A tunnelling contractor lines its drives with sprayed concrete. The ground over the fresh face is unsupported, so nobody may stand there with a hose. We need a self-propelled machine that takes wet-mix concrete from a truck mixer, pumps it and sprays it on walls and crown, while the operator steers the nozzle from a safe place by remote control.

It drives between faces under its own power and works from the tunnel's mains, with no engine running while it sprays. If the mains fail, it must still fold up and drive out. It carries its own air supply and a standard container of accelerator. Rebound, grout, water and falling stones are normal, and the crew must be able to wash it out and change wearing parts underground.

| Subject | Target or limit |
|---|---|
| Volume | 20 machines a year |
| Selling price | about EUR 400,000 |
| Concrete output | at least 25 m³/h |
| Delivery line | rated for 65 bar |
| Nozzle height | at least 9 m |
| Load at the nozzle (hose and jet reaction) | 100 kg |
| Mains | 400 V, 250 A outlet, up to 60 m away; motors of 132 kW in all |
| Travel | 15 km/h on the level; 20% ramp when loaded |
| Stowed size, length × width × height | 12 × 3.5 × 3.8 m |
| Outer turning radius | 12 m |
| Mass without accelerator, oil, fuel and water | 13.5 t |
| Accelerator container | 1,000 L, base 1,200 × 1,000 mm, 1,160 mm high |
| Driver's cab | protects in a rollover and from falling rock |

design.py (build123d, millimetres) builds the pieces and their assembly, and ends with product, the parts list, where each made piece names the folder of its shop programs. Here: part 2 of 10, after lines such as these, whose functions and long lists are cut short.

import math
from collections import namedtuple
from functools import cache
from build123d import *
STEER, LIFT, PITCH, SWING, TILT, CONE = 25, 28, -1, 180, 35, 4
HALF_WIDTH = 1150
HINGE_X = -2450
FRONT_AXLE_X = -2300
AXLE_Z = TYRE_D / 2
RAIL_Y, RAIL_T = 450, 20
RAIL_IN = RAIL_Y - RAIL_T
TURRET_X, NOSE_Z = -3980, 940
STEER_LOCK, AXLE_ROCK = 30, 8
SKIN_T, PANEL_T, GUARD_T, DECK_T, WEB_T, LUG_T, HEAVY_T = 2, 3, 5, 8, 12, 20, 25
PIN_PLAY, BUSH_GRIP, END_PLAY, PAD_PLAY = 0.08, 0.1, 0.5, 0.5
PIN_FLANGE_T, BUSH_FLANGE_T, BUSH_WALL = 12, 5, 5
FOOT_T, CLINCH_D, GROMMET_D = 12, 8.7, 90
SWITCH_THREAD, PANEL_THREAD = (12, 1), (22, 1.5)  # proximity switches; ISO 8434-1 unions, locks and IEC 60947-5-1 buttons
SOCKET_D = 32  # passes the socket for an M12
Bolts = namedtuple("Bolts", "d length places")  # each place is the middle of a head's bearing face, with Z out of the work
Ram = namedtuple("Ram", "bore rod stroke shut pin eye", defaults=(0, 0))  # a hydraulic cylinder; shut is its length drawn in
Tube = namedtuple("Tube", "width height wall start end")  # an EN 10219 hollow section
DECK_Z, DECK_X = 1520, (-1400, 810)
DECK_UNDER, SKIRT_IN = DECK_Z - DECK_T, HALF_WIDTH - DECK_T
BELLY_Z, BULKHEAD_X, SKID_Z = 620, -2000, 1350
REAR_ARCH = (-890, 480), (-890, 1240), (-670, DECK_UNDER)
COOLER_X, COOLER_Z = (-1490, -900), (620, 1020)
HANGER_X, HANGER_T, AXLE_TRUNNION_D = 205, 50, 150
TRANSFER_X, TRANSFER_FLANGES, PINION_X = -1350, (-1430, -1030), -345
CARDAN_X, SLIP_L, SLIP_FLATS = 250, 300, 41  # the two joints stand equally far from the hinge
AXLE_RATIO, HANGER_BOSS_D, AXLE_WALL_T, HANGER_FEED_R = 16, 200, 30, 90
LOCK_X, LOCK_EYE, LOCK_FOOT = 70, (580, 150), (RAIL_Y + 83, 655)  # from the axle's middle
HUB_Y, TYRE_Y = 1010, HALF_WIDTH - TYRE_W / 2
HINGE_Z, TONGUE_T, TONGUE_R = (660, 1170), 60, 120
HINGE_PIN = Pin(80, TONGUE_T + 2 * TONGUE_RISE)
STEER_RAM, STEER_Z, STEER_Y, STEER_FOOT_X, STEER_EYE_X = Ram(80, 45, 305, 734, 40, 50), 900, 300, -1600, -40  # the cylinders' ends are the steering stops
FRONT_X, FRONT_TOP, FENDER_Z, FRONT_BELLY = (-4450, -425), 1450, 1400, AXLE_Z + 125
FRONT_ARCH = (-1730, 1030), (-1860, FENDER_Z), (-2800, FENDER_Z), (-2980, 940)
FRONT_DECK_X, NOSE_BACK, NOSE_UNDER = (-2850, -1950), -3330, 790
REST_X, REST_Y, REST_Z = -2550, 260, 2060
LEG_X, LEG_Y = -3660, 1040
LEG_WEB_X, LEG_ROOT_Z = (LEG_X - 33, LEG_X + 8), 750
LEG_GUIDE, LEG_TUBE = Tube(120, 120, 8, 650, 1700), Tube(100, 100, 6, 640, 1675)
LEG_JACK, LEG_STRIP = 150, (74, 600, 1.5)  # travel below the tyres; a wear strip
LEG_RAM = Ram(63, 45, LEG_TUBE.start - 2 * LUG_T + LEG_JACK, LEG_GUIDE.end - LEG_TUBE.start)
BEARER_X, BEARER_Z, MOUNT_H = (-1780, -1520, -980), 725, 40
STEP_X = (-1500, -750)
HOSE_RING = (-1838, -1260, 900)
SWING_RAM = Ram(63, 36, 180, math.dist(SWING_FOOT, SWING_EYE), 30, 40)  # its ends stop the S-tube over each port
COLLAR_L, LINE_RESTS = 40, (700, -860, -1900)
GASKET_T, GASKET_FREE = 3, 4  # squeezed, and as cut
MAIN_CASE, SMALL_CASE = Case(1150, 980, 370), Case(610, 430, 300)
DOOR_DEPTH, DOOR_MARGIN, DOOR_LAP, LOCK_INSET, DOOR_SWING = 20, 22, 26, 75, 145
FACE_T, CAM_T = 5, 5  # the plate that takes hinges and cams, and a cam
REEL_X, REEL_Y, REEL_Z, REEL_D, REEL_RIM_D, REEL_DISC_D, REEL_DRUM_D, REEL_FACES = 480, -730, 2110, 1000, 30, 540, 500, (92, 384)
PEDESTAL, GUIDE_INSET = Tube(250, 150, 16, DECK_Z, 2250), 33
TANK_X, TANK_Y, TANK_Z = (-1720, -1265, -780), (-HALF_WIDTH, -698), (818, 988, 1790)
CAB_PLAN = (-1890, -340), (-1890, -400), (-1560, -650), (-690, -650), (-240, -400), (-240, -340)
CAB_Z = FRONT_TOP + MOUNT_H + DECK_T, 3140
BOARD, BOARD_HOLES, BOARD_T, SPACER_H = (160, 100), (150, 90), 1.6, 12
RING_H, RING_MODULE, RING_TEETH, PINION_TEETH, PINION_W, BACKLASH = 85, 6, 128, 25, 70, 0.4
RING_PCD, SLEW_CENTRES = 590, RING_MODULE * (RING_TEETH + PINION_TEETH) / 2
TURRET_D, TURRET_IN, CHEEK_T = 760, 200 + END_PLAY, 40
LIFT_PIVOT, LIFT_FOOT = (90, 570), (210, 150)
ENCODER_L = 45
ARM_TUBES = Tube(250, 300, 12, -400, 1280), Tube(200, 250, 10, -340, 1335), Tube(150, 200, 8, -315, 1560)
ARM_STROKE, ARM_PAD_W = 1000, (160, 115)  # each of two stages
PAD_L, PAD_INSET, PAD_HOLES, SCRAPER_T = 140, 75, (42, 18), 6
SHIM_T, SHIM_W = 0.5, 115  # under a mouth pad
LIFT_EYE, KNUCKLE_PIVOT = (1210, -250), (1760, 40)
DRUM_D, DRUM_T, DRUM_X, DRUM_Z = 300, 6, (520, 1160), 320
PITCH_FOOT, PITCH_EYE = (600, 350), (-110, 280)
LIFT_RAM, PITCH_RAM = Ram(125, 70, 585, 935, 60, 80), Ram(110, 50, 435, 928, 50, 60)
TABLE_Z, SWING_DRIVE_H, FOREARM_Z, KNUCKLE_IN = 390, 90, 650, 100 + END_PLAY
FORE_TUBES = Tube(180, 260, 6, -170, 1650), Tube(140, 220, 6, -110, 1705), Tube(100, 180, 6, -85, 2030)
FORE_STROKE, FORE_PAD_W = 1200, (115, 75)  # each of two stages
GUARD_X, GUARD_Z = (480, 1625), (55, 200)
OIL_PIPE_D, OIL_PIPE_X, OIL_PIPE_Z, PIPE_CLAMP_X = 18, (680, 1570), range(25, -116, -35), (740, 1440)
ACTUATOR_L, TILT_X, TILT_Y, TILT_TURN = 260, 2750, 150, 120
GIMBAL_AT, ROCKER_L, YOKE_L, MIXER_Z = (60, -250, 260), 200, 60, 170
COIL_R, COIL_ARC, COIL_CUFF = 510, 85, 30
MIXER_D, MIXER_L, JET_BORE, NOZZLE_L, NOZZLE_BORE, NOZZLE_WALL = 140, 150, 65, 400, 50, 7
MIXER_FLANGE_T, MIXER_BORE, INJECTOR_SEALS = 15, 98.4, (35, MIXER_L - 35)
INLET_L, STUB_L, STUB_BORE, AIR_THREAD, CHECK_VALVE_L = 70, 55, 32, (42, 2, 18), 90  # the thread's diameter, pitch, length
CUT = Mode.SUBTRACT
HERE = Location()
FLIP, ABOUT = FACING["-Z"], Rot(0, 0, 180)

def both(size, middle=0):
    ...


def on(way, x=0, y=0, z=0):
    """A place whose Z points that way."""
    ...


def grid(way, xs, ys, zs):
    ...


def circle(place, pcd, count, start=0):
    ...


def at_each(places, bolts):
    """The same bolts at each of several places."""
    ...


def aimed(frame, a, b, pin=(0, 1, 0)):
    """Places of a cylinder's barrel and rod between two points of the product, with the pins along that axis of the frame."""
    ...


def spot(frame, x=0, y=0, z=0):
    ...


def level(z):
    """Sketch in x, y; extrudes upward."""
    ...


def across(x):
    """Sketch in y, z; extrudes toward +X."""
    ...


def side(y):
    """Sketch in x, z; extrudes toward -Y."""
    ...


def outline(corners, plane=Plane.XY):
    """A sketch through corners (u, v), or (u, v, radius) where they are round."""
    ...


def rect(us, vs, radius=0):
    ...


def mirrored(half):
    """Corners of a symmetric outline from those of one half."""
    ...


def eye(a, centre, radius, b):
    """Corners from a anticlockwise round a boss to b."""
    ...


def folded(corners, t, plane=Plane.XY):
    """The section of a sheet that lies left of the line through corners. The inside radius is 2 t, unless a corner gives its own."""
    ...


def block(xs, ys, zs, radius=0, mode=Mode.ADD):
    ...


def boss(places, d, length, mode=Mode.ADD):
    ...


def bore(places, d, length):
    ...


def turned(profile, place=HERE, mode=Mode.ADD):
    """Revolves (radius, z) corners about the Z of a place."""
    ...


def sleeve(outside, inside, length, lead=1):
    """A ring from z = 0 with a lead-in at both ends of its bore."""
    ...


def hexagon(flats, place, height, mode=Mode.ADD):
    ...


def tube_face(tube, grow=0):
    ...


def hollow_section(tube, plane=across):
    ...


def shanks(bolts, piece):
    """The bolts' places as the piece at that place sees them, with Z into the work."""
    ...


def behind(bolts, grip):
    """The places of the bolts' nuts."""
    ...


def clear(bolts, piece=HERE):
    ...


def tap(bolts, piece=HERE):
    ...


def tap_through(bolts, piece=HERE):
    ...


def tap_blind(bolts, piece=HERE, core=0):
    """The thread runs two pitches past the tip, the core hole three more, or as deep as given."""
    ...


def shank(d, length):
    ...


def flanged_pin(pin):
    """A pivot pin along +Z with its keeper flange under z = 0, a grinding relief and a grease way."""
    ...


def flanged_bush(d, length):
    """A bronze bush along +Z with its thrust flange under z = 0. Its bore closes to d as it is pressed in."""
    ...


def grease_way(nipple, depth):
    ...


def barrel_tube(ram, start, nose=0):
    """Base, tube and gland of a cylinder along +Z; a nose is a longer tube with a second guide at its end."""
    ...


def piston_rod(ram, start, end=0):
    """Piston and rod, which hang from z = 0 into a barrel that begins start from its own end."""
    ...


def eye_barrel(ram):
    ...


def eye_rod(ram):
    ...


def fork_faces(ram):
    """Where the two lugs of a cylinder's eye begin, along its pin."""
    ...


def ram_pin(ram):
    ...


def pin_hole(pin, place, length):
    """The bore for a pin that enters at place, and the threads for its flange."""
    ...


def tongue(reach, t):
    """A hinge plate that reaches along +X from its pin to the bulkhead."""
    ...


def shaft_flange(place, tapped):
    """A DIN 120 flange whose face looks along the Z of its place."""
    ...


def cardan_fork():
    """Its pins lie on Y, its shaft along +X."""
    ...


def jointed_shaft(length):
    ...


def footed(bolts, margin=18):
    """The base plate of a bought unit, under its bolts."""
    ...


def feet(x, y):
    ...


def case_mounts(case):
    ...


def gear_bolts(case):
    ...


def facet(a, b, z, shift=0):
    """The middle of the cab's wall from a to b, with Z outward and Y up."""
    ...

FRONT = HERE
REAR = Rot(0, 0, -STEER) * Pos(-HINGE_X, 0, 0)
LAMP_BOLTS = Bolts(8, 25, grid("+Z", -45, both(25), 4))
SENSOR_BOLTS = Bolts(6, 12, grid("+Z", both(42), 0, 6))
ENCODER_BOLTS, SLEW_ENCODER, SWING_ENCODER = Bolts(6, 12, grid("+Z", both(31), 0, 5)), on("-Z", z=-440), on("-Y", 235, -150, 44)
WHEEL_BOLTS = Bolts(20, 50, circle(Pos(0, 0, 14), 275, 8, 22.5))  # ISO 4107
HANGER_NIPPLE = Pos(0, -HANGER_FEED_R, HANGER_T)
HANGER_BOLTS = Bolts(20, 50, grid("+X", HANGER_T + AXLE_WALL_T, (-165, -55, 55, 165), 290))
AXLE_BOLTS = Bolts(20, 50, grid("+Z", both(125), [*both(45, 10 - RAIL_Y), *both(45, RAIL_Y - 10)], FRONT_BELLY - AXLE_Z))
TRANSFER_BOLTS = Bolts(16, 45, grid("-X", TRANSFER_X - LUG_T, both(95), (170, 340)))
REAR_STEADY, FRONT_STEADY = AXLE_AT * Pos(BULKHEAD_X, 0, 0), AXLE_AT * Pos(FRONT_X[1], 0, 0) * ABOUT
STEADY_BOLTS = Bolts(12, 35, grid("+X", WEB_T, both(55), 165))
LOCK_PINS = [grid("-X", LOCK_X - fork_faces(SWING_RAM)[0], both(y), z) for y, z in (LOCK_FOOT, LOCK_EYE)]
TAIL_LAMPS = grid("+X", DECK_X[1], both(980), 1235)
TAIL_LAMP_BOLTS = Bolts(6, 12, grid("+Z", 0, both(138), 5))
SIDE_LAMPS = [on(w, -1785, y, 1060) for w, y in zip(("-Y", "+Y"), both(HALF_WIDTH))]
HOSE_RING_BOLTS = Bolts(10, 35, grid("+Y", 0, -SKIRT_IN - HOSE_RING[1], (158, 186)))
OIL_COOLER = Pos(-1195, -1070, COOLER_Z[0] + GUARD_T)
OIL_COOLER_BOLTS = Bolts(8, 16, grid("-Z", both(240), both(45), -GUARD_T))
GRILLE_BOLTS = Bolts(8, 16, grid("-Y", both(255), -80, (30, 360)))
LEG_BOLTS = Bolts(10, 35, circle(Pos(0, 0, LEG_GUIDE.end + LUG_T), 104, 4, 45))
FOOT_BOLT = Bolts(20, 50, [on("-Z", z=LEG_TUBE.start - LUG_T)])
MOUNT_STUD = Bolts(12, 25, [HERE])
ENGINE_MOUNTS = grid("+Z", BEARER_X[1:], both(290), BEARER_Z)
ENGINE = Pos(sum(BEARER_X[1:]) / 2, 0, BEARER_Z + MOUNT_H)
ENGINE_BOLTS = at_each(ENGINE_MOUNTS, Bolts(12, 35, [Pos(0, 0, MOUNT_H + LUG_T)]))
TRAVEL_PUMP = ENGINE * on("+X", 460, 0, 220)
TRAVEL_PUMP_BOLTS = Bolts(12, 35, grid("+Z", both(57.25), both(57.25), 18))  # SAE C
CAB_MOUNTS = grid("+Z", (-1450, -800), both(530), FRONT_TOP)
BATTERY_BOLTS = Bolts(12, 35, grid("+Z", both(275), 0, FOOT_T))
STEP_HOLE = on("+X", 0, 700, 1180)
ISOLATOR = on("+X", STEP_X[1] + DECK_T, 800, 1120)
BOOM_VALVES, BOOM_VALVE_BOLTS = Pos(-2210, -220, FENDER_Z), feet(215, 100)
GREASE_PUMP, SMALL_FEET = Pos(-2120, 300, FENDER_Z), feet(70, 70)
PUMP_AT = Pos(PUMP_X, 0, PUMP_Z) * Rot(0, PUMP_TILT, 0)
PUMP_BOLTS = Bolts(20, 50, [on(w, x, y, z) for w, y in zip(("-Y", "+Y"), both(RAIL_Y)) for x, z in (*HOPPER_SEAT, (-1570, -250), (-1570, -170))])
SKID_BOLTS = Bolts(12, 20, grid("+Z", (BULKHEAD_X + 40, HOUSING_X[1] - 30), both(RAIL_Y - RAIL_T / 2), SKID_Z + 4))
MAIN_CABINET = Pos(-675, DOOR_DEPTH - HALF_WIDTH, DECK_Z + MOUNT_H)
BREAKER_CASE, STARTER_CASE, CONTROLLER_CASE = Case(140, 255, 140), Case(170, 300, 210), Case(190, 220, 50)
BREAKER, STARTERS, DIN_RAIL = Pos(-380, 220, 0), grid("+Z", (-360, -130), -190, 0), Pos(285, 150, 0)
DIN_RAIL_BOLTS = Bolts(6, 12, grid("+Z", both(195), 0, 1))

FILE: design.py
HOPPER_STOP = Pos(765, 1080, DECK_Z)  # in reach of the man at the hopper
REEL_AT = on("-Y", REEL_X, REEL_Y, REEL_Z)
REEL = REAR * REEL_AT
REEL_BEARING_BOLTS = Bolts(16, 45, grid("+Z", both(71.5), both(71.5), 18))  # UCF212
REEL_DRIVE_BOLTS = Bolts(16, 45, grid("-Z", both(71.5), both(71.5), -PEDESTAL.height - 18))
SLIP_RING_BOLTS = Bolts(8, 16, circle(on("-Z", z=-296), 136, 2))
REEL_COVER_BOLTS = Bolts(6, 12, circle(Pos(0, 0, SKIN_T), 390, 6, 34))
GUIDE_BARS = grid("-Y", 1060, REEL_Y, (1995, 2120))
TANK_AT = Pos(230, 400, DECK_Z + 140)
TANK_BEARERS = [TANK_AT * Pos(x, 0, -70) * Rot(0, 0, 90) for x in both(500)]
TANK_BOLTS = feet(500, 525)
POWER_PACK, POWER_PACK_BOLTS = Pos(-880, -150, DECK_Z), Bolts(20, 50, grid("+Z", both(203), both(174.5), LUG_T))  # IEC 250M
PUMP_SET, PUMP_SET_BOLTS = POWER_PACK * on("+Y", 0, 345, 250), Bolts(16, 45, circle(Pos(0, 0, 20), 500, 8, 22.5))  # FF500
DOSING_PUMP, DOSING_BOLTS = Pos(170, -370, DECK_Z), feet(170, 130)
PUMP_VALVES, PUMP_VALVE_BOLTS = Pos(700, -345, DECK_Z), feet(70, 150)
ACCUMULATOR, WASHER = Pos(712, -603, DECK_Z), Pos(100, -650, DECK_Z)
DECK_UNITS = [([POWER_PACK], POWER_PACK_BOLTS), ([DOSING_PUMP], DOSING_BOLTS), ([PUMP_VALVES], PUMP_VALVE_BOLTS), ([ACCUMULATOR, WASHER], SMALL_FEET),
              ([MAIN_CABINET * p for p in case_mounts(MAIN_CASE)], MOUNT_STUD)]
TANK_COVERS, COVER_BOLTS = [on("-Y", x, TANK_Y[0], z) for x, z in ((-1490, 1080), (-1030, 1250))], Bolts(8, 25, circle(Pos(0, 0, GASKET_T + DECK_T), 225, 6))
SUCTION_VALVES = grid("-Z", (-1060, -975, -890), -1095, TANK_Z[1] - DECK_T)
FILLERS = grid("+Z", (TANK_X[0] + 75, TANK_X[2] - 75), -775, TANK_Z[2] + DECK_T)
SIGHT_GAUGE, SIGHT_BOLTS = on("+X", TANK_X[2], -1085, 1460), Bolts(8, 25, grid("+Z", both(190), 0, FOOT_T))
RETURN_FILTER, FILTER_BOLTS = on("+X", TANK_X[2], -785, 1540), Bolts(8, 25, circle(Pos(0, 0, FOOT_T), 175, 4, 45))
FILTER_PORTS = [RETURN_FILTER * Pos(0, y, 105) for y in both(20)]
PLINTH = Pos((TANK_X[0] + TANK_X[2]) / 2, sum(TANK_Y) / 2, TANK_Z[2] + DECK_T + 72)
SMALL_CABINET = FRONT * Pos(-1235, -1100, PLINTH.position.Z + MOUNT_H)
SMALL_DOOR_AT = on("-Y", 0, -DOOR_DEPTH, SMALL_CASE.height / 2) * ABOUT
SMALL_DOOR = SMALL_CABINET * SMALL_DOOR_AT
SMALL_PLATE = SMALL_CABINET * on("-Y", 0, SMALL_CASE.depth - 27, 250)
BOARD_AT = Pos(300, -110, SPACER_H)
SPACERS = grid("+Z", (0, *both(BOARD_HOLES[0] / 2)), both(BOARD_HOLES[1] / 2), -SPACER_H)
BOARD_SCREWS = at_each(SPACERS, Bolts(3, 6, [Pos(0, 0, SPACER_H + BOARD_T)]))
TANK_LAMP = Pos(-1640, -930, PLINTH.position.Z) * ABOUT
RIGHT_PLAN = [(x, -y) for x, y in reversed(CAB_PLAN)]
SIDE_WINDOW = facet(*CAB_PLAN[2:4], 2670, -45)
CORNER_WINDOWS = [facet(*CAB_PLAN[1:3], 2720), facet(*RIGHT_PLAN[3:5], 2720)]
QUARTER_WINDOWS = [facet(*CAB_PLAN[3:5], 2770), facet(*RIGHT_PLAN[1:3], 2770)]
END_WINDOWS = [facet(CAB_PLAN[-1], RIGHT_PLAN[0], 2770), facet(RIGHT_PLAN[-1], CAB_PLAN[0], 2770)]
CAB_DOOR = FRONT * facet(*RIGHT_PLAN[2:4], 2310) * Pos(0, 0, DOOR_DEPTH)
DOOR_WINDOW, CAB_LOCK = Pos(0, 380, 0), -200
BEACON, ROOF_LAMP = Pos(-330, 60, CAB_Z[1] + DECK_T), on("-Z", -160, 200, CAB_Z[1])
SEAT, SEAT_BOLTS = Pos(-850, 0, CAB_Z[0]), feet(130, 130)
COLUMN, COLUMN_BOLTS = Pos(-1640, 0, CAB_Z[0]), feet(90, 130)

CAB_BOLTS = at_each(CAB_MOUNTS, Bolts(20, 160, [Pos(0, 0, MOUNT_H + DECK_T + HEAVY_T)]))
HATCH_X, HATCH_Y, HATCH_LAP = (-1480, -1050), 390, 28
HATCH_BOLTS = Bolts(8, 16, grid("+Z", (-1400, -1100), both(HATCH_Y + HATCH_LAP / 2), CAB_Z[0] + GUARD_T))
CAB_GROMMET = COLUMN * Pos(-160, 0, 0)
CAM_BOLT = Bolts(6, 12, [on("-Z", z=-DOOR_DEPTH - FACE_T - CAM_T)])
EARTH_STUDS = Bolts(6, 12, grid("+Z", range(-220, -60, 50), 250, 0))  # one each for the left door, the supply, the frame and the right door
FRAME_EARTH, DOOR_EARTH = Bolts(6, 12, [Pos(-330, -640, DECK_Z)]), Bolts(8, 16, [on("-Z", -170, -300, -SKIN_T - 20)])
GEAR_BOLTS = Bolts(6, 12, [p * q for places, bolts in (([BREAKER], gear_bolts(BREAKER_CASE)), (STARTERS, gear_bolts(STARTER_CASE)), ([DIN_RAIL], DIN_RAIL_BOLTS), ([HERE], EARTH_STUDS))
                           for p in places for q in bolts.places])
TANK_BOSSES = behind(at_each(TANK_COVERS, COVER_BOLTS), GASKET_T + DECK_T + GUARD_T)
TANK_BOSSES += [p for place, bolts in ((SIGHT_GAUGE, SIGHT_BOLTS), (RETURN_FILTER, FILTER_BOLTS)) for p in behind(at_each([place], bolts), FOOT_T + GUARD_T)]
FUEL_COCK = on("-Z", -1350, -780, TANK_Z[0] - DECK_T)

TURRET = FRONT * Pos(TURRET_X, 0, NOSE_Z + RING_H + HEAVY_T)
ARM = TURRET * Pos(LIFT_PIVOT[0], 0, LIFT_PIVOT[1]) * Rot(0, -LIFT, 0)
KNUCKLE = ARM * Pos(KNUCKLE_PIVOT[0], 0, KNUCKLE_PIVOT[1]) * Rot(0, -PITCH, 0)
FORE = KNUCKLE * Pos(0, 0, FOREARM_Z) * Rot(0, 0, SWING)
HEAD = FORE * Pos(TILT_X, 0, 0)
TILTED = HEAD * Rot(0, TILT, 0)
GIMBAL = TILTED * Pos(*GIMBAL_AT)
ROCKER = GIMBAL * Rot(0, CONE, 0)


def pin_at(point, y):
    """A pin through a point of a side view, entering at y."""
    return on("+Y" if y < 0 else "-Y", point[0], y, point[1])


def knuckle_cheek():
    extrude(outline([(185, TABLE_Z), (-185, TABLE_Z), (-185, 355, 10), *eye((-105, 325, 30), (0, 0), 95, (185, 120, 80))], side(LUG_T)), LUG_T)


def along_coil(angle):
    return Pos(COIL_R, 0, COIL_CUFF) * Rot(0, angle, 0) * Pos(-COIL_R, 0, 0)


RING, SLEW_DRIVE = Pos(TURRET_X, 0, NOSE_Z), Pos(TURRET_X + SLEW_CENTRES, 0, NOSE_Z)
RING_BOLTS = Bolts(16, 90, circle(RING * Pos(0, 0, 70), RING_PCD, 12, 15))
TURRET_BOLTS = Bolts(16, 45, [p for p in circle(HERE, 705, 24, 7.5) if abs(abs(p.position.Y) - TURRET_IN - CHEEK_T / 2) > CHEEK_T])
SLEW_DRIVE_BOLTS = Bolts(16, 45, circle(SLEW_DRIVE * on("-Z", z=-HEAVY_T - 20), 250, 4, 45))
PINION_GUARD_BOLTS = at_each([SLEW_DRIVE], Bolts(8, 16, grid("+Z", 30, both(116), PANEL_T)))
TRUNNIONS = [pin_at(LIFT_PIVOT, y) for y in both(TURRET_IN + CHEEK_T)]
LIFT_PINS = [pin_at(p, fork_faces(LIFT_RAM)[0]) for p in (LIFT_FOOT, LIFT_EYE)]
PITCH_PINS = [pin_at(p, -fork_faces(PITCH_RAM)[0]) for p in (PITCH_FOOT, PITCH_EYE)]
KNUCKLE_PIN_AT = pin_at((0, 0), -KNUCKLE_IN - LUG_T)
LIFT_BARREL, LIFT_ROD = aimed(ARM, spot(TURRET, LIFT_FOOT[0], 0, LIFT_FOOT[1]), spot(ARM, LIFT_EYE[0], 0, LIFT_EYE[1]))
PITCH_BARREL, PITCH_ROD = aimed(ARM, spot(ARM, PITCH_FOOT[0], 0, PITCH_FOOT[1]), spot(KNUCKLE, PITCH_EYE[0], 0, PITCH_EYE[1]))
LIFT_BARREL *= ABOUT
DRUM_BOLTS = Bolts(12, 45, [on("-X", DRUM_X[0] - HEAVY_T, 0, DRUM_Z) * Rot(0, 0, a) * Pos(127, 0, 0) for a in range(-105, 176, 40)])
CONDUIT = on("-X", DRUM_X[0], -45, DRUM_Z - 70)
ARM_SENSOR, KNUCKLE_SENSOR = on("+Y", 400, ARM_TUBES[0].width / 2, 90), on("+Y", 40, KNUCKLE_IN + LUG_T, 220)


class Telescope:
    """Three nested sections. Both barrels stand on the middle one's tail plate: the upper rod pushes off the outer section, the lower pushes the inner."""

    def __init__(self, tubes, stroke, pad_widths, pad_floor, bore, rod, rod_bolt):
        self.tubes, self.pad_widths = tubes, pad_widths
        outer, middle, inner = tubes
        stages = (outer, middle), (middle, inner)
        self.pad_t = [(a.width - b.width) / 2 - a.wall - PAD_PLAY - SHIM_T for a, b in stages]
        self.tail_pads = [self.round_about(b, b.start + PAD_INSET, 0) for _, b in stages]
        self.mouth_pads = [self.round_about(b, a.end - PAD_INSET, PAD_PLAY) for a, b in stages]
        self.tail_screws = [Bolts(6, 12, grid("+Z", (-PAD_HOLES[0], 0), both(PAD_HOLES[1]), pad_floor))] * 2  # heads 2 or more under the sliding face, tips 1 or more short of the bore
        self.mouth_screws = [Bolts(*((8, 16) if a.wall < 8 else (12, 20)), grid("+Z", PAD_HOLES[0], both(PAD_HOLES[1]), t + SHIM_T + a.wall)) for (a, _), t in zip(stages, self.pad_t)]
        self.shims = [[p * Pos(0, 0, t) for p in places] for places, t in zip(self.mouth_pads, self.pad_t)]
        self.nipple = Pos(middle.start + PAD_INSET - 20, 0, outer.height / 2)  # over the loaded tail pad, drawn in; the outer tracks are greased by brush
        self.offset, self.block = bore / 2 + 15, bore + 24
        self.barrel_l = 25 + bore + stroke
        self.first = Ram(bore, rod, stroke, middle.start + self.barrel_l - outer.start)
        self.second = Ram(bore, rod, stroke, inner.end - middle.start)
        self.first_at = [on("-X", x, 0, self.offset) for x in (middle.start + self.barrel_l, outer.start)]
        self.second_at = [on("+X", x, 0, -self.offset) for x in (middle.start, inner.end)]
        self.barrel_bolts = [Bolts(10, 35, circle(on("-X", middle.start - LUG_T, 0, z), bore + 28, 4, 45)) for z in (self.offset, -self.offset)]
        ends = on("-X", outer.start - LUG_T, 0, self.offset), on("+X", inner.end + LUG_T, 0, -self.offset)
        self.rod_bolts = [Bolts(*rod_bolt, [end]) for end in ends]

    @staticmethod
    def round_about(tube, x, gap):
        return [Rot(90 * k, 0, 0) * Pos(x, 0, (tube.width if k % 2 else tube.height) / 2 + gap) for k in range(4)]

    def section(self, k):
        hollow_section(self.tubes[k])
        if k == 0:
            bore(self.nipple * FLIP, 8, self.tubes[0].wall)
        if k < 2:
            clear(at_each(self.mouth_pads[k], self.mouth_screws[k]))
        if k > 0:
            tap(at_each(self.tail_pads[k - 1], self.tail_screws[k - 1]))

    def pad(self, k):
        """As wide as the section's flat, so that it bears beside the webs; the tail pads have 1 mm of play for the tube's bow and seam."""
        block(both(PAD_L / 2), both(self.pad_widths[k] / 2), (0, self.pad_t[k]))
        clear(self.tail_screws[k])
        bore(self.tail_screws[k].places, 16, self.pad_t[k])
        tap_through(self.mouth_screws[k])

    def tail_plate(self, k):
        tube = self.tubes[k]
        extrude(outline(tube_face(tube, -2), across(tube.start - LUG_T)), LUG_T)
        bore(grid("+X", tube.start - LUG_T, 0, -self.offset), 36, LUG_T)  # lets the air in and out
        if k:
            bore(on("+X", tube.start - LUG_T, 0, self.offset), self.first.rod + 6, LUG_T)
        for bolts in self.barrel_bolts if k else self.rod_bolts[:1]:
            clear(bolts)

    def collar(self):
        extrude(outline(tube_face(self.tubes[0], 14), across(0)), WEB_T)
        extrude(outline(tube_face(self.tubes[0]), across(0)), WEB_T, mode=CUT)

    def scraper(self, k):
        extrude(outline(tube_face(self.tubes[k]), across(0)), SCRAPER_T)
        extrude(outline(tube_face(self.tubes[k + 1], 0.3), across(0)), SCRAPER_T, mode=CUT)
        split(bisect_by=side(-0.5))

    def barrel(self, k):
        ram, place = ((self.first, self.first_at[0]), (self.second, self.second_at[0]))[k]
        inner, reach = self.tubes[2], ram.shut - 40
        barrel_tube(ram, 0, k * (reach - self.barrel_l))
        if k:  # a shoe on the nose slides in the inner section, so that no more bare rod than the stroke can buckle
            shoe = outline(tube_face(inner, -inner.wall - 1.5), across(self.tubes[1].start + reach - 30))
            extrude(place.inverse() * shoe, LUG_T)
            bore(on("-Z", z=reach), ram.rod + 0.1, ram.bore)
        start = 0 if k else self.barrel_l - 20
        block(both(self.block / 2), both(self.block / 2), (start, start + 20), 4)
        if not k:
            bore(Pos(0, 0, start), ram.rod + 0.1, 20)
        tap(self.barrel_bolts[k], place)

    def rod(self, k):
        ram, place = ((self.first, self.first_at[1]), (self.second, self.second_at[1]))[k]
        piston_rod(ram, 0)
        tap(self.rod_bolts[k], place)


MAIN, LANCE = Telescope(ARM_TUBES, ARM_STROKE, ARM_PAD_W, 5, 63, 36, (20, 50)), Telescope(FORE_TUBES, FORE_STROKE, FORE_PAD_W, 7, 40, 28, (16, 45))
SWING_DRIVE = Pos(0, 0, TABLE_Z + LUG_T)
ENCODERS = [FRONT * SLEW_DRIVE * SLEW_ENCODER, KNUCKLE * SWING_DRIVE * SWING_ENCODER]
SWING_BOLTS = Bolts(16, 90, circle(SWING_DRIVE * Pos(0, 0, 70), 350, 8, 22.5))
SADDLE_BOLTS = Bolts(16, 45, grid("+Z", (-48, 0, 48), both(118), -FORE_TUBES[0].height / 2))
GUARD_BOLTS = Bolts(6, 12, [on(w, x, y, 85) for w, y in zip(("-Y", "+Y"), both(FORE_TUBES[0].width / 2 + PANEL_T)) for x in (GUARD_X[0] + 50, GUARD_X[1] - 50)])
PIPE_CLAMPS = [Pos(x, FORE_TUBES[0].width / 2 + 15, 0) for x in PIPE_CLAMP_X]
PIPE_CLAMP_BOLTS = Bolts(10, 35, grid("+Y", 0, 15, (7.5, -97.5)))
BOOM_LAMP = Pos(210, 0, 280)
ROLL_DRIVE, TILT_DRIVE = on("+X", FORE_TUBES[2].end + LUG_T - TILT_X), on("-Y", y=TILT_Y)
ACTUATOR_FOOT = Bolts(12, 35, circle(Pos(0, 0, 18), 200, 6))
ROLL_FACE, TILT_FACE = (Bolts(12, 35, circle(Pos(0, 0, ACTUATOR_L + t), 90, 6)) for t in (LUG_T, WEB_T))
CARRIER_Y = TILT_Y - ACTUATOR_L - WEB_T - GIMBAL_AT[1]
YOKES = on("+X"), on("-X") * Rot(0, 0, 90)
YOKE_BOLTS = Bolts(8, 25, circle(Pos(0, 0, YOKE_L + WEB_T), 76, 4, 45))
BALL = Pos(spot(Rot(0, CONE, 0), -ROCKER_L))
CRANK_X, CRANK_L = -ROCKER_L - 75, 62
CRANK_SCREW = Bolts(8, 25, [on("-Z", CRANK_X + 13, 0, -36)])  # bears on the motor shaft's flat
ORBIT_DRIVE = on("+X", CRANK_X - 4 - WEB_T)
ORBIT_BOLTS = Bolts(12, 35, circle(ORBIT_DRIVE * on("-Z", z=-18), 106, 2))  # SAE A
MIXER = on("+X", -200, 0, MIXER_Z)
INLET_JOINT = ROCKER * MIXER * on("-Z", z=-INLET_L - GASKET_T / 2) * Rot(0, 0, 90)
COIL = MIXER * on("-Z", z=-INLET_L - GASKET_T - COLLAR_L)
MIXER_PORTS = [Rot(0, 0, angle) * on("-X", -MIXER_D / 2, 0, MIXER_L / 2) for angle in (0, 45)]
AIR_VALVE, DOSING_VALVE = (MIXER * p * Pos(0, 0, STUB_L - AIR_THREAD[2]) for p in MIXER_PORTS)
ARM_RING, FORE_RING = Pos(650, ARM_TUBES[0].width / 2 + 110, -80) * ABOUT, Pos(1400, -FORE_TUBES[0].width / 2 - 110, -160)
UNIONS = grid("+X", -80, (-260, -215, -170), (290, 245, 200))
MIXER_BOLTS = Bolts(8, 25, circle(on("-Z", z=-MIXER_FLANGE_T), 118, 4, 45) + circle(Pos(0, 0, MIXER_L + MIXER_FLANGE_T), 118, 4, 45))


# -------------------- Pieces

@cache
def make_grease_nipple():
    # Conical head
    with BuildPart() as part:
        hexagon(10, HERE, 4)
        turned([(0, 4), (2.5, 4), (2.5, 7), (3.3, 8), (2, 11), (0, 11)])
        shank(8, 5.5)
    return part.part


@cache
def make_clinch_nut():
    # Gives thin sheet a full thread
    with BuildPart() as part:
        turned([(3, -0.9), (CLINCH_D / 2, -0.9), (CLINCH_D / 2, 0), (5.5, 0), (5.5, 4), (3, 4)])
    return part.part


@cache
def make_weld_boss():
    # Keeps a screw's hole out of the oil, or takes an earth wire
    with BuildPart() as part:
        boss(HERE, 22, 20)
        bore(HERE, 8, 18)
    return part.part


@cache
def make_plate_grommet():
    # In the cab's floor and beside the batteries
    with BuildPart() as part:
        r = GROMMET_D / 2
        turned([(r - 5, -DECK_T - 3), (r + 0.8, -DECK_T - 3), (r + 0.8, -DECK_T), (r, -DECK_T), (r, 0), (r + 6, 0), (r + 4, 5), (r - 5, 5)])
    return part.part


@cache
def make_work_lamp():
    # Shines along +X from a finned case on a foot
    with BuildPart() as part:
        block((-60, 20), both(40), (0, 4), 8)
        clear(LAMP_BOLTS)
        block((-10, 20), both(25), (4, 40))
        extrude(outline(rect(both(115), (30, 225), 25), across(-5)), 65)
        for y in range(-75, 76, 25):
            block((-25, -5), both(3, y), (50, 205))
        extrude(outline(rect(both(103), (42, 213), 15), across(56)), 4, mode=CUT)
    return part.part


@cache
def make_inclinometer():
    # Keeps the forearm level
    with BuildPart() as part:
        block(both(52), both(28), (0, 6), 6)
        block(both(30), both(28), (6, 32), 4)
        clear(SENSOR_BOLTS)
    return part.part


@cache
def make_encoder():
    # Counts the turns of the slew motor or the swing worm; the controller ends each range by it and keeps the boom off the cab
    with BuildPart() as part:
        turned([(0, 0), (38, 0), (38, 5), (21, 5), (21, ENCODER_L), (0, ENCODER_L)])
        clear(ENCODER_BOLTS)
    return part.part


@cache
def make_rear_rail():
    # Side plate of the rear frame; the notch is the stop of the rocking axle
    with BuildPart() as part:
        stop = AXLE_Z + RAIL_Y * math.tan(math.radians(AXLE_ROCK)) + 100 / math.cos(math.radians(AXLE_ROCK))
        extrude(outline([(BULKHEAD_X, BELLY_Z), (-330, BELLY_Z, 60), (-230, stop, 60), (330, stop, 200), (970, 960, 40), (970, 1220, 30), (DECK_X[1], 1290, 30), (DECK_X[1], DECK_UNDER),
                         (DECK_X[0], DECK_UNDER), (DECK_X[0], SKID_Z, 10), (BULKHEAD_X, SKID_Z)], side(RAIL_T)), RAIL_T)
        for xs, zs in (((-1280, -950), (720, 960)), ((-420, 0), (1120, 1400)), ((330, 690), (950, 1350))):
            extrude(outline(rect(xs, zs, 80), side(RAIL_T)), RAIL_T, mode=CUT)
        clear(at_each([PUMP_AT], PUMP_BOLTS), Pos(0, RAIL_IN, 0))
        tap_blind(SKID_BOLTS, Pos(0, RAIL_IN, 0))
    return part.part


@cache
def make_rear_bulkhead():
    # Carries the hinge; windows for the steering cylinders and hoses
    with BuildPart() as part:
        block((BULKHEAD_X - HEAVY_T, BULKHEAD_X), both(RAIL_Y + 15), (BELLY_Z, SKID_Z))
        for ys, zs in ((both(400), both(70, STEER_Z)), (both(280), (1010, 1130))):
            extrude(outline(rect(ys, zs, 40), across(BULKHEAD_X)), -HEAVY_T, mode=CUT)
        tap(at_each([REAR_STEADY], STEADY_BOLTS))
    return part.part


@cache
def make_transfer_wall():
    # Carries the transfer box
    with BuildPart() as part:
        block((TRANSFER_X - LUG_T, TRANSFER_X), both(RAIL_IN), (110, 440))
        bore(grid("-X", TRANSFER_X, both(280), 270), 160, LUG_T)
        clear(TRANSFER_BOLTS)
    return part.part


@cache
def make_axle_wall():
    # Cross member for an axle hanger
    with BuildPart() as part:
        block((HANGER_T, HANGER_T + AXLE_WALL_T), both(RAIL_IN), (190, 360))
        clear(HANGER_BOLTS)
    return part.part


@cache
def make_rear_tongue():
    # Two of these fork each front tongue
    with BuildPart() as part:
        tongue(BULKHEAD_X - HEAVY_T - HINGE_X, HEAVY_T)
        pin_hole(HINGE_PIN, HERE, HEAVY_T)
    return part.part


@cache
def make_steering_anchor():
    # Inside the rear rail, as far as the transfer wall
    with BuildPart() as part:
        reach, root = TRANSFER_X - LUG_T - STEER_FOOT_X, RAIL_IN - STEER_Y
        extrude(outline([(reach, root), (-reach, root), (-reach, root - 30), *eye((-66, 70, 25), (0, 0), 52, (66, 70, 25)), (reach, root - 30)]), LUG_T)
        pin_hole(ram_pin(STEER_RAM), HERE, LUG_T)
    return part.part


@cache
def make_rear_deck():
    # Over the rear wheels; an L-shaped hatch, ahead of the container and beside it, opens the water box
    with BuildPart() as part:
        block(DECK_X, both(HALF_WIDTH), (DECK_UNDER, DECK_Z))
        for xs, ys in (((-580, -320), (-410, 330)), ((-580, -90), (-410, -175)), ((-1340, -1180), both(330)), ((440, 600), (-170, 200)), ((-1050, -710), (155, 275))):  # the last is for the motor's flange
            block(xs, ys, (DECK_UNDER, DECK_Z), 50, CUT)
        for places, bolts in DECK_UNITS:
            clear(at_each(places, bolts))
        tap(FRAME_EARTH)
        bore(HOPPER_STOP * FLIP, PANEL_THREAD[0] + 0.3, DECK_T)
    return part.part


@cache
def make_rear_splash_plate():
    # Front of the rear wheel arch
    with BuildPart() as part:
        low, knee, top = REAR_ARCH
        extrude(folded([top, knee, low], GUARD_T, side(SKIRT_IN - RAIL_Y)), SKIRT_IN - RAIL_Y)
    return part.part


@cache
def make_tail_plate():
    # Back of the rear wheel arch, with the tail lamp
    with BuildPart() as part:
        block((DECK_X[1] - DECK_T, DECK_X[1]), (0, SKIRT_IN - RAIL_Y), (1110, DECK_UNDER))
        for y in (RAIL_Y, -SKIRT_IN):
            tap(at_each(TAIL_LAMPS, TAIL_LAMP_BOLTS), Pos(0, y, 0))
    return part.part


@cache
def make_rear_skirt():
    # Edge of the rear wheel arch
    with BuildPart() as part:
        extrude(outline([*REAR_ARCH, (DECK_X[1], DECK_UNDER), (DECK_X[1], 800, 10), (670, 800, 10), (670, 1415, 10), (-595, 1415, 20), (-805, 1220, 20), (-805, REAR_ARCH[0][1])], side(DECK_T)), DECK_T)
    return part.part


@cache
def make_deck_beam():
    # Under the cabinet's end of the deck, across and along
    with BuildPart() as part:
        hollow_section(Tube(80, 60, 4, 0, 610))
    return part.part


@cache
def make_cooler_box():
    # Duct from the side grille into the frame
    with BuildPart() as part:
        extrude(folded([(COOLER_X[0], COOLER_Z[1]), (COOLER_X[0], COOLER_Z[0]), (REAR_ARCH[0][0], COOLER_Z[0])], GUARD_T, side(-RAIL_Y)), HALF_WIDTH - PANEL_T - RAIL_Y)
        clear(at_each([OIL_COOLER], OIL_COOLER_BOLTS))
    return part.part


@cache
def make_cooler_roof():
    # Closes the duct
    with BuildPart() as part:
        block((COOLER_X[0], REAR_ARCH[0][0]), (PANEL_T - HALF_WIDTH, -RAIL_Y), (COOLER_Z[1], COOLER_Z[1] + GUARD_T))
    return part.part


@cache
def make_oil_cooler():
    # Behind the grille
    with BuildPart() as part:
        block(both(275), (-77, 60), (0, 385))
        block(both(230), (-77, -65), (50, 340), mode=CUT)
        boss(on("+Y", 0, 60, 192), 340, 50)
        boss(on("+Y", 0, 110, 192), 110, 60)
        tap(OIL_COOLER_BOLTS)
        tap(GRILLE_BOLTS)
    return part.part


@cache
def make_vent_grille():
    # Ahead of the left rear wheel; 59% open, it costs the fan 80 Pa
    with BuildPart() as part:
        block(both((COOLER_X[1] - COOLER_X[0]) / 2), (-80, PANEL_T - 80), (-GUARD_T, COOLER_Z[1] - COOLER_Z[0]))
        bore([on("+Y", -195 + 44 * k + 22 * (row % 2), -80, 65 + 29 * row) for row in range(10) for k in range(11)], 31, PANEL_T)
        clear(GRILLE_BOLTS)
    return part.part


@cache
def make_tail_lamp():
    # One each side
    with BuildPart() as part:
        block(both(55), both(148), (0, 5), 15)
        block(both(55), both(125), (5, 55), 20)
        fillet(part.edges().group_by(Axis.Z)[-1], 12)
        clear(TAIL_LAMP_BOLTS)
    return part.part


@cache
def make_side_lamp():
    # Stands out from each front fender
    with BuildPart() as part:
        boss(HERE, 50, 110)
        boss(on("+X", -35, 0, 150), 110, 70)
        shank(MOUNT_STUD.d, MOUNT_STUD.length)
    return part.part


@cache
def make_axle_housing():
    with BuildPart() as part:
        turned([(30.05, -HANGER_X - HANGER_T), (AXLE_TRUNNION_D / 2 - 0.05, -HANGER_X - HANGER_T), (AXLE_TRUNNION_D / 2 - 0.05, -199.5), (100, -199.5), (175, -90, 80), (175, 110, 80), (100, 199.5),
                (AXLE_TRUNNION_D / 2 - 0.05, 199.5), (AXLE_TRUNNION_D / 2 - 0.05, HANGER_X + HANGER_T), (0, HANGER_X + HANGER_T), (0, -170), (40, -170), (40, -190), (30.05, -190)], on("+X"))
        for end in ("-Y", "+Y"):
            turned([(0, 60), (150, 60), (150, 210), (165, 210), (165, 240), (140, 240), (85, 350), (85, 730), (150, 780), (150, 900), (60, 900), (60, 950), (75, 950), (75, 975), (0, 975)], on(end))
        for y in both(RAIL_Y - 10):
            block(both(155), both(70, y), (40, 100), 10)
        for y, pin in zip(both(LOCK_EYE[0]), LOCK_PINS[1]):
            for x in fork_faces(SWING_RAM):
                extrude(outline(eye((y + 55, 0), (y, LOCK_EYE[1]), 44, (y - 55, 0)), across(LOCK_X + x)), LUG_T)
            block((0, LOCK_X + 30), both(45, y), (0, 70))
            pin_hole(ram_pin(SWING_RAM), pin, LUG_T)
            bore(pin, *ram_pin(SWING_RAM))
        bore(on("+Y", y=-HUB_Y), 42, 2 * HUB_Y)
        bore(on("-X"), 60.1, 180)
        tap(AXLE_BOLTS)
    return part.part


@cache
def make_axle_hub():
    # Planet carrier with its 220 pilot, and the half shaft
    with BuildPart() as part:
        turned([(60.1, -109.9), (165, -109.9), (165, 0), (110, 0), (110, 70), (90, 92), (25, 92), (25, 100), (0, 100), (0, 1 - HUB_Y), (20, 1 - HUB_Y), (20, -34.9), (75.1, -34.9), (75.1, -60.1), (60.1, -60.1)])
        tap(WHEEL_BOLTS)
    return part.part


@cache
def make_axle_pinion():
    # Input shaft and flange
    with BuildPart() as part:
        turned([(0, PINION_X), (30, PINION_X), (30, -189.9), (39.9, -189.9), (39.9, -170.1), (29, -170.1), (29, -21), (0, -21)], on("+X"))
        shaft_flange(on("-X", PINION_X), True)
    return part.part


@cache
def make_axle_hanger():
    # The rear axle rocks in two of these
    with BuildPart() as part:
        extrude(outline([(205, 335), (-205, 335), *eye((-205, 230, 40), (0, 0), 140, (205, 230, 40))], across(0)), HANGER_T)
        bore(on("+X"), HANGER_BOSS_D, HANGER_T)
        bore(shanks(HANGER_BOLTS, HERE), HANGER_BOLTS.d, AXLE_WALL_T + HANGER_T)
    return part.part


@cache
def make_hanger_boss():
    # Seat of the axle's bush; the nipple in its face feeds a groove round it
    with BuildPart() as part:
        sleeve(HANGER_BOSS_D, AXLE_TRUNNION_D + 2 * BUSH_WALL, HANGER_T)
        turned(rect((AXLE_TRUNNION_D / 2, HANGER_FEED_R - 1), both(3, HANGER_T / 2)), mode=CUT)
        grease_way(HANGER_NIPPLE, HANGER_T / 2 + 6)
    return part.part


@cache
def make_axle_bush():
    # Pressed into a hanger; four holes lead the grease to the trunnion
    with BuildPart() as part:
        flanged_bush(AXLE_TRUNNION_D, HANGER_T - 2)
        bore([p * on("+X") for p in circle(Pos(0, 0, HANGER_T / 2), AXLE_TRUNNION_D - 4, 4, 45)], 5, 2 * BUSH_WALL)
    return part.part


@cache
def make_transfer_box():
    # Drives both axles
    with BuildPart() as part:
        extrude(outline(rect(both(130), (-115, 380), 60), across(TRANSFER_X)), 240)
        turned([(0, 240), (105, 240), (105, 270), (85, 280), (95, 420), (70, 540), (0, 540)], on("+X", TRANSFER_X, 0, 255))
        turned([(0, 0), (30.05, 0), (30.05, 100), (45, 100), (45, 140), (30.05, 140), (30.05, 240), (0, 240)], on("+X", TRANSFER_X), CUT)
        tap(TRANSFER_BOLTS)
    return part.part


@cache
def make_transfer_shaft():
    # A flange at each end
    with BuildPart() as part:
        boss(on("+X", TRANSFER_FLANGES[0]), 60, TRANSFER_FLANGES[1] - TRANSFER_FLANGES[0])
        boss(on("+X", TRANSFER_X + 100.1), 89.8, 39.8)
        for end, x in zip(("-X", "+X"), TRANSFER_FLANGES):
            shaft_flange(on(end, x), True)
    return part.part


@cache
def make_rear_propeller_shaft():
    # From the transfer box to the rear axle
    with BuildPart() as part:
        boss(on("+X", TRANSFER_FLANGES[1]), 60, PINION_X - TRANSFER_FLANGES[1])
        for place in (on("-X", TRANSFER_FLANGES[1]), on("+X", PINION_X)):
            shaft_flange(place, False)
            turned(rect((20, 38), (-130, -50), 8), place)
    return part.part

@cache
def make_middle_propeller_shaft():
    # From the transfer box to the hinge
    with BuildPart() as part:
        jointed_shaft(TRANSFER_FLANGES[0] - HINGE_X - CARDAN_X)
    return part.part


@cache
def make_front_propeller_shaft():
    # From the hinge to the front axle
    with BuildPart() as part:
        jointed_shaft(PINION_X - FRONT_AXLE_X - CARDAN_X)
    return part.part


@cache
def make_slip_sleeve():
    with BuildPart() as part:
        cardan_fork()
        boss(on("+X", 80), 70, SLIP_L + 40 - 80)
        hexagon(SLIP_FLATS + 0.1, on("+X", 150), SLIP_L, CUT)
    return part.part


@cache
def make_slip_shaft():
    # Slides 17 mm in its sleeve between straight and full lock
    with BuildPart() as part:
        cardan_fork()
        hexagon(SLIP_FLATS, on("+X", 100), SLIP_L - 100)
    return part.part


@cache
def make_centre_bearing():
    # Carries a propeller shaft under each bulkhead
    with BuildPart() as part:
        extrude(outline(eye((-75, 185, 10), (0, 0), 65, (75, 185, 10)), across(0)), WEB_T)
        boss(on("+X"), 120, 45)
        bore(on("+X"), 60.1, 45)
        clear(STEADY_BOLTS)
    return part.part


@cache
def make_propeller_cross():
    # Spider
    with BuildPart() as part:
        for axis in ("+Y", "+Z"):
            turned([(0, -60), (11.97, -60), (11.97, -41.9), (15, -41.9), (15, 41.9), (11.97, 41.9), (11.97, 60), (0, 60)], on(axis))
            Box(36, 36, 36)
    return part.part


@cache
def make_front_rail():
    # Side plate of the front frame, stepping down to the turret
    with BuildPart() as part:
        extrude(outline([(FRONT_X[1], FRONT_BELLY), (FRONT_X[1], FRONT_TOP), (-1880, FRONT_TOP), (FRONT_DECK_X[1], FENDER_Z - DECK_T), (FRONT_DECK_X[0], FENDER_Z - DECK_T), (NOSE_BACK, NOSE_Z - HEAVY_T),
                         (FRONT_X[0], NOSE_Z - HEAVY_T), (FRONT_X[0], NOSE_UNDER), (-3780, NOSE_UNDER - 20, 200), (-3400, FRONT_BELLY, 200)], side(RAIL_T)), RAIL_T)
        for xs in ((-1400, -900), (-2650, -2050)):
            extrude(outline(rect(xs, (850, 1230), 100), side(RAIL_T)), RAIL_T, mode=CUT)
    return part.part


@cache
def make_front_bulkhead():
    # Carries the hinge tongues and steering arms
    with BuildPart() as part:
        block((FRONT_X[1], FRONT_X[1] + HEAVY_T), both(RAIL_Y + 15), (BELLY_Z + 25, FRONT_TOP))
        extrude(outline(rect(both(280), (1000, 1150), 40), across(FRONT_X[1])), HEAVY_T, mode=CUT)
        tap(at_each([FRONT_STEADY], STEADY_BOLTS))
    return part.part


@cache
def make_front_wall():
    # Cross member before and behind the front axle
    with BuildPart() as part:
        block((0, WEB_T), both(RAIL_IN), (760, FENDER_Z - DECK_T))
        extrude(outline(rect(both(330), (850, 1290), 100), across(0)), WEB_T, mode=CUT)
    return part.part


@cache
def make_nose_plate():
    # Seat of the slewing ring and its drive
    with BuildPart() as part:
        block((FRONT_X[0], NOSE_BACK), both(RAIL_Y), (NOSE_Z - HEAVY_T, NOSE_Z))
        bore(RING * FLIP, 480, HEAVY_T)
        bore(SLEW_DRIVE * FLIP, 160.4, HEAVY_T)
        tap_through(RING_BOLTS)
        tap_through(SLEW_DRIVE_BOLTS)
        tap_through(PINION_GUARD_BOLTS)
    return part.part


@cache
def make_front_tongue():
    # Bushed from both sides
    with BuildPart() as part:
        tongue(-FRONT_X[1] - HEAVY_T, TONGUE_T)
        bore(HERE, HINGE_PIN.d + 2 * BUSH_WALL, TONGUE_T)
    return part.part


@cache
def make_hinge_bush():
    # Its flange carries the weight
    with BuildPart() as part:
        flanged_bush(HINGE_PIN.d, TONGUE_T / 2 - 2)
    return part.part


@cache
def make_hinge_pin():
    # The steering axis
    with BuildPart() as part:
        flanged_pin(HINGE_PIN)
    return part.part


@cache
def make_steering_arm():
    # On the front bulkhead
    with BuildPart() as part:
        root = FRONT_X[1] + HEAVY_T - STEER_EYE_X
        extrude(outline(eye((root, -130), (0, 0), 52, (root, 130))), LUG_T)
        pin_hole(ram_pin(STEER_RAM), HERE, LUG_T)
    return part.part


@cache
def make_steering_barrel():
    # Across the hinge
    with BuildPart() as part:
        eye_barrel(STEER_RAM)
    return part.part


@cache
def make_steering_rod():
    # Piston, rod and eye
    with BuildPart() as part:
        eye_rod(STEER_RAM)
    return part.part


@cache
def make_steering_pin():
    # At both ends of a steering cylinder
    with BuildPart() as part:
        flanged_pin(ram_pin(STEER_RAM))
    return part.part


@cache
def make_axle_seat():
    # Under each front rail
    with BuildPart() as part:
        block(both(160), both(75), (-HEAVY_T, 0), 10)
        clear(AXLE_BOLTS, Pos(0, RAIL_Y - 10, FRONT_BELLY - AXLE_Z))
    return part.part


@cache
def make_front_deck():
    # Between the front fenders
    with BuildPart() as part:
        block(FRONT_DECK_X, both(RAIL_Y), (FENDER_Z - DECK_T, FENDER_Z))
        block((-2440, -2010), (-60, 140), (FENDER_Z - DECK_T, FENDER_Z), 50, CUT)
        clear(at_each([BOOM_VALVES], BOOM_VALVE_BOLTS))
        clear(at_each([GREASE_PUMP], SMALL_FEET))
    return part.part


@cache
def make_front_fender():
    # Over each front wheel
    with BuildPart() as part:
        extrude(folded(FRONT_ARCH, GUARD_T, side(SKIRT_IN - RAIL_Y)), SKIRT_IN - RAIL_Y)
    return part.part


@cache
def make_front_skirt():
    # Edge of the front wheel arch
    with BuildPart() as part:
        extrude(outline([*FRONT_ARCH, (-2900, 940), (-2745, 1315, 20), (-1970, 1315, 20), (-1840, 1030)], side(DECK_T)), DECK_T)
        clear(at_each(SIDE_LAMPS, MOUNT_STUD), Pos(0, SKIRT_IN, 0))
        clear(at_each([Pos(HOSE_RING)], HOSE_RING_BOLTS), Pos(0, -HALF_WIDTH, 0))
    return part.part


@cache
def make_hose_ring():
    # Carries the three spraying hoses past the front wheel and along the boom
    with BuildPart() as part:
        reach = -HALF_WIDTH - HOSE_RING[1]
        extrude(outline([(reach, 200), (reach - 38, 200), (-30, 85), (reach, 10)], across(0)), HEAVY_T / 2, both=True)
        boss(on("+X", -HEAVY_T / 2), 200, HEAVY_T)
        bore(on("+X", -HEAVY_T / 2), 165, HEAVY_T)
        tap_blind(HOSE_RING_BOLTS)
    return part.part


@cache
def make_rest_post():
    # Two stand on the deck; a third, across them, carries the stowed arm's buffer
    with BuildPart() as part:
        hollow_section(Tube(120, 80, 5, *both((REST_Z - FENDER_Z) / 2)), level)
        clear(MOUNT_STUD, Pos(0, 0, -40) * Rot(-90, 0, 0))
        bore(on("+Y"), SOCKET_D, 40)
    return part.part


@cache
def make_engine_bearer():
    # Across the frame under engine and radiator
    with BuildPart() as part:
        block(both(RAIL_IN), both(50), (-HEAVY_T, 0))
        tap(at_each([Pos(p.position.Y, 0, 0) for p in ENGINE_MOUNTS[:2]], MOUNT_STUD))
    return part.part


@cache
def make_cab_bracket():
    # Outside the rail, under a cab mount
    with BuildPart() as part:
        reach = CAB_MOUNTS[1].position.Y - RAIL_Y
        extrude(outline(eye((-110, reach), (0, 0), 58, (110, reach)), level(-HEAVY_T)), HEAVY_T)
        bore(FLIP, 50.5, HEAVY_T)
    return part.part


@cache
def make_leg_web():
    # Two of these carry each leg guide
    with BuildPart() as part:
        inner = LEG_Y - LEG_GUIDE.width / 2
        extrude(outline([(RAIL_Y, LEG_ROOT_Z), (inner, NOSE_UNDER), (inner, 1150), (inner - 30, 1150), (RAIL_Y, NOSE_Z)], across(-LUG_T / 2)), LUG_T)
    return part.part


@cache
def make_leg_beam():
    # Carries the legs' moment from rail to rail, under the nose plate; a third closes the frame in front
    with BuildPart() as part:
        top = NOSE_Z - HEAVY_T
        extrude(outline(mirrored([(RAIL_IN, LEG_ROOT_Z - 15), (RAIL_IN, top), (120, top), (90, top - 24, 20)]), across(-HEAVY_T / 2)), HEAVY_T)
        bore(on("+X", -HEAVY_T / 2, 0, LEG_ROOT_Z + 60), 50, HEAVY_T)  # towing eye
    return part.part


@cache
def make_leg_guide():
    # Each side of the turret
    with BuildPart() as part:
        hollow_section(LEG_GUIDE, level)
    return part.part


@cache
def make_leg_collar():
    # One keeps the guide's mouth from spreading; one under the foot is a cleat round the rod's bolt
    with BuildPart() as part:
        extrude(outline(tube_face(LEG_GUIDE, 20)), LUG_T)
        extrude(outline(tube_face(LEG_GUIDE)), LUG_T, mode=CUT)
    return part.part


@cache
def make_leg_cap():
    # Carries the leg's cylinder
    with BuildPart() as part:
        extrude(outline(tube_face(LEG_GUIDE, 10), level(LEG_GUIDE.end)), LUG_T)
        bore(Pos(0, 0, LEG_GUIDE.end), 44, LUG_T)
        clear(LEG_BOLTS)
    return part.part


@cache
def make_leg():
    # Slides down to the floor for spraying
    with BuildPart() as part:
        hollow_section(LEG_TUBE, level)
    return part.part


@cache
def make_leg_strip():
    # Four, greased, take up the leg's play, so that the guide and not the cylinder bears side loads
    with BuildPart() as part:
        width, length, t = LEG_STRIP
        extrude(outline(rect(both(width / 2), (LEG_TUBE.end - length - 5, LEG_TUBE.end - 5), 10), across(LEG_TUBE.width / 2)), t)
    return part.part


@cache
def make_leg_foot():
    # Takes the cylinder's rod
    with BuildPart() as part:
        boss(on("-Z", z=LEG_TUBE.start), 190, LUG_T)
        clear(FOOT_BOLT)
    return part.part


@cache
def make_leg_barrel():
    # Inside the leg
    with BuildPart() as part:
        barrel_tube(LEG_RAM, 0)
        block(both(48), both(48), (0, 20), 6)
        tap(LEG_BOLTS, on("-Z", z=LEG_GUIDE.end))
    return part.part


@cache
def make_leg_rod():
    # Inside the leg
    with BuildPart() as part:
        piston_rod(LEG_RAM, 0)
        tap(FOOT_BOLT, on("-Z", z=LEG_TUBE.start))
    return part.part


@cache
def make_step_cheek():
    # Carries the cab's steps and the battery trays
    with BuildPart() as part:
        extrude(outline([(RAIL_Y, FRONT_BELLY), (500, 620), (850, 580), (HALF_WIDTH, 580, 20), (HALF_WIDTH, 700, 40), (950, 1290, 40), (RAIL_Y, 1290)], across(0)), DECK_T)
        bore(STEP_HOLE, GROMMET_D, DECK_T)
        tap(at_each([ISOLATOR], SENSOR_BOLTS), Pos(STEP_X[1], 0, 0))
    return part.part


@cache
def make_tread():
    # Step or battery tray
    with BuildPart() as part:
        extrude(folded(mirrored([(105, -45), (105, 0)]), GUARD_T, across(0)), (STEP_X[1] - STEP_X[0]) / 2, both=True)
        bore(grid("-Z", range(-200, 201, 100), 0, 0), 50, GUARD_T)
        clear(BATTERY_BOLTS)
    return part.part


@cache
def make_battery():
    # Two in series
    with BuildPart() as part:
        footed(BATTERY_BOLTS, 24)
        block(both(256), both(94), (0, 200), 8)
        boss(grid("+Z", 220, both(55), 200), 18, 20)
    return part.part


@cache
def make_battery_switch():
    # Behind the steps, in reach from the ground
    with BuildPart() as part:
        block(both(52), both(45), (0, 6), 6)
        block(both(30), both(45), (6, 55), 4)
        block(both(5), both(25), (55, 80), 4)
        clear(SENSOR_BOLTS)
    return part.part


@cache
def make_rubber_mount():
    # Under engine, cab, cabinets and grate, and on the boom rest
    with BuildPart() as part:
        turned([(0, 0), (40, 0), (40, 4), (37, MOUNT_H / 2), (40, MOUNT_H - 4), (40, MOUNT_H), (6, MOUNT_H), (6, MOUNT_H - 20), (0, MOUNT_H - 20)])
        shank(MOUNT_STUD.d, MOUNT_STUD.length)
    return part.part


@cache
def make_engine():
    # Under the cab
    with BuildPart() as part:
        block((-330, 340), both(170), (70, 480), 25)
        block((-200, 200), both(130), (-90, 70), 40)
        block((-320, 320), both(120), (480, 590), 15)
        block((-300, 300), both(85), (590, 660), 40)
        for x in BEARER_X[1:]:
            block(both(45, x - ENGINE.position.X), both(330), (0, LUG_T), 15)
            block(both(45, x - ENGINE.position.X), both(160), (12, 70))
        turned([(0, 340), (225, 340), (225, 440), (130, 460), (0, 460)], on("+X", z=220))  # flywheel housing
        boss(on("-X", -330, 0, 200), 170, 50)  # pulley
        boss(on("-X", -330, 0, 400), 120, 70)  # fan hub
        boss(on("+X", -220, -225, 330), 140, 170)  # alternator
        boss(on("+X", 0, -210, 180), 110, 220)  # starter
        boss(on("+X", -220, 215, 520), 200, 440)  # turbocharger and silencer
        boss(on("+X", -180, -200, 560), 180, 380)  # air filter
        core = BEARER_X[0] - ENGINE.position.X
        block(both(50, core), both(350), (0, 650), 12)  # radiator, on two rails from the front feet
        for y in both(140):
            block((core, BEARER_X[1] - ENGINE.position.X), both(20, y), (0, 60))
        boss(on("+X", core + 50, 0, 360), 520, 70)  # fan shroud
        boss(on("+X", core, 335, 615), 28, 340)
        block((-210, -80), (320, 410), (540, 640), 15)  # header tank
        boss(Pos(-145, 355, 640), 60, 20)
        tap(at_each([TRAVEL_PUMP], TRAVEL_PUMP_BOLTS), ENGINE)
        clear(ENGINE_BOLTS, ENGINE)
    return part.part
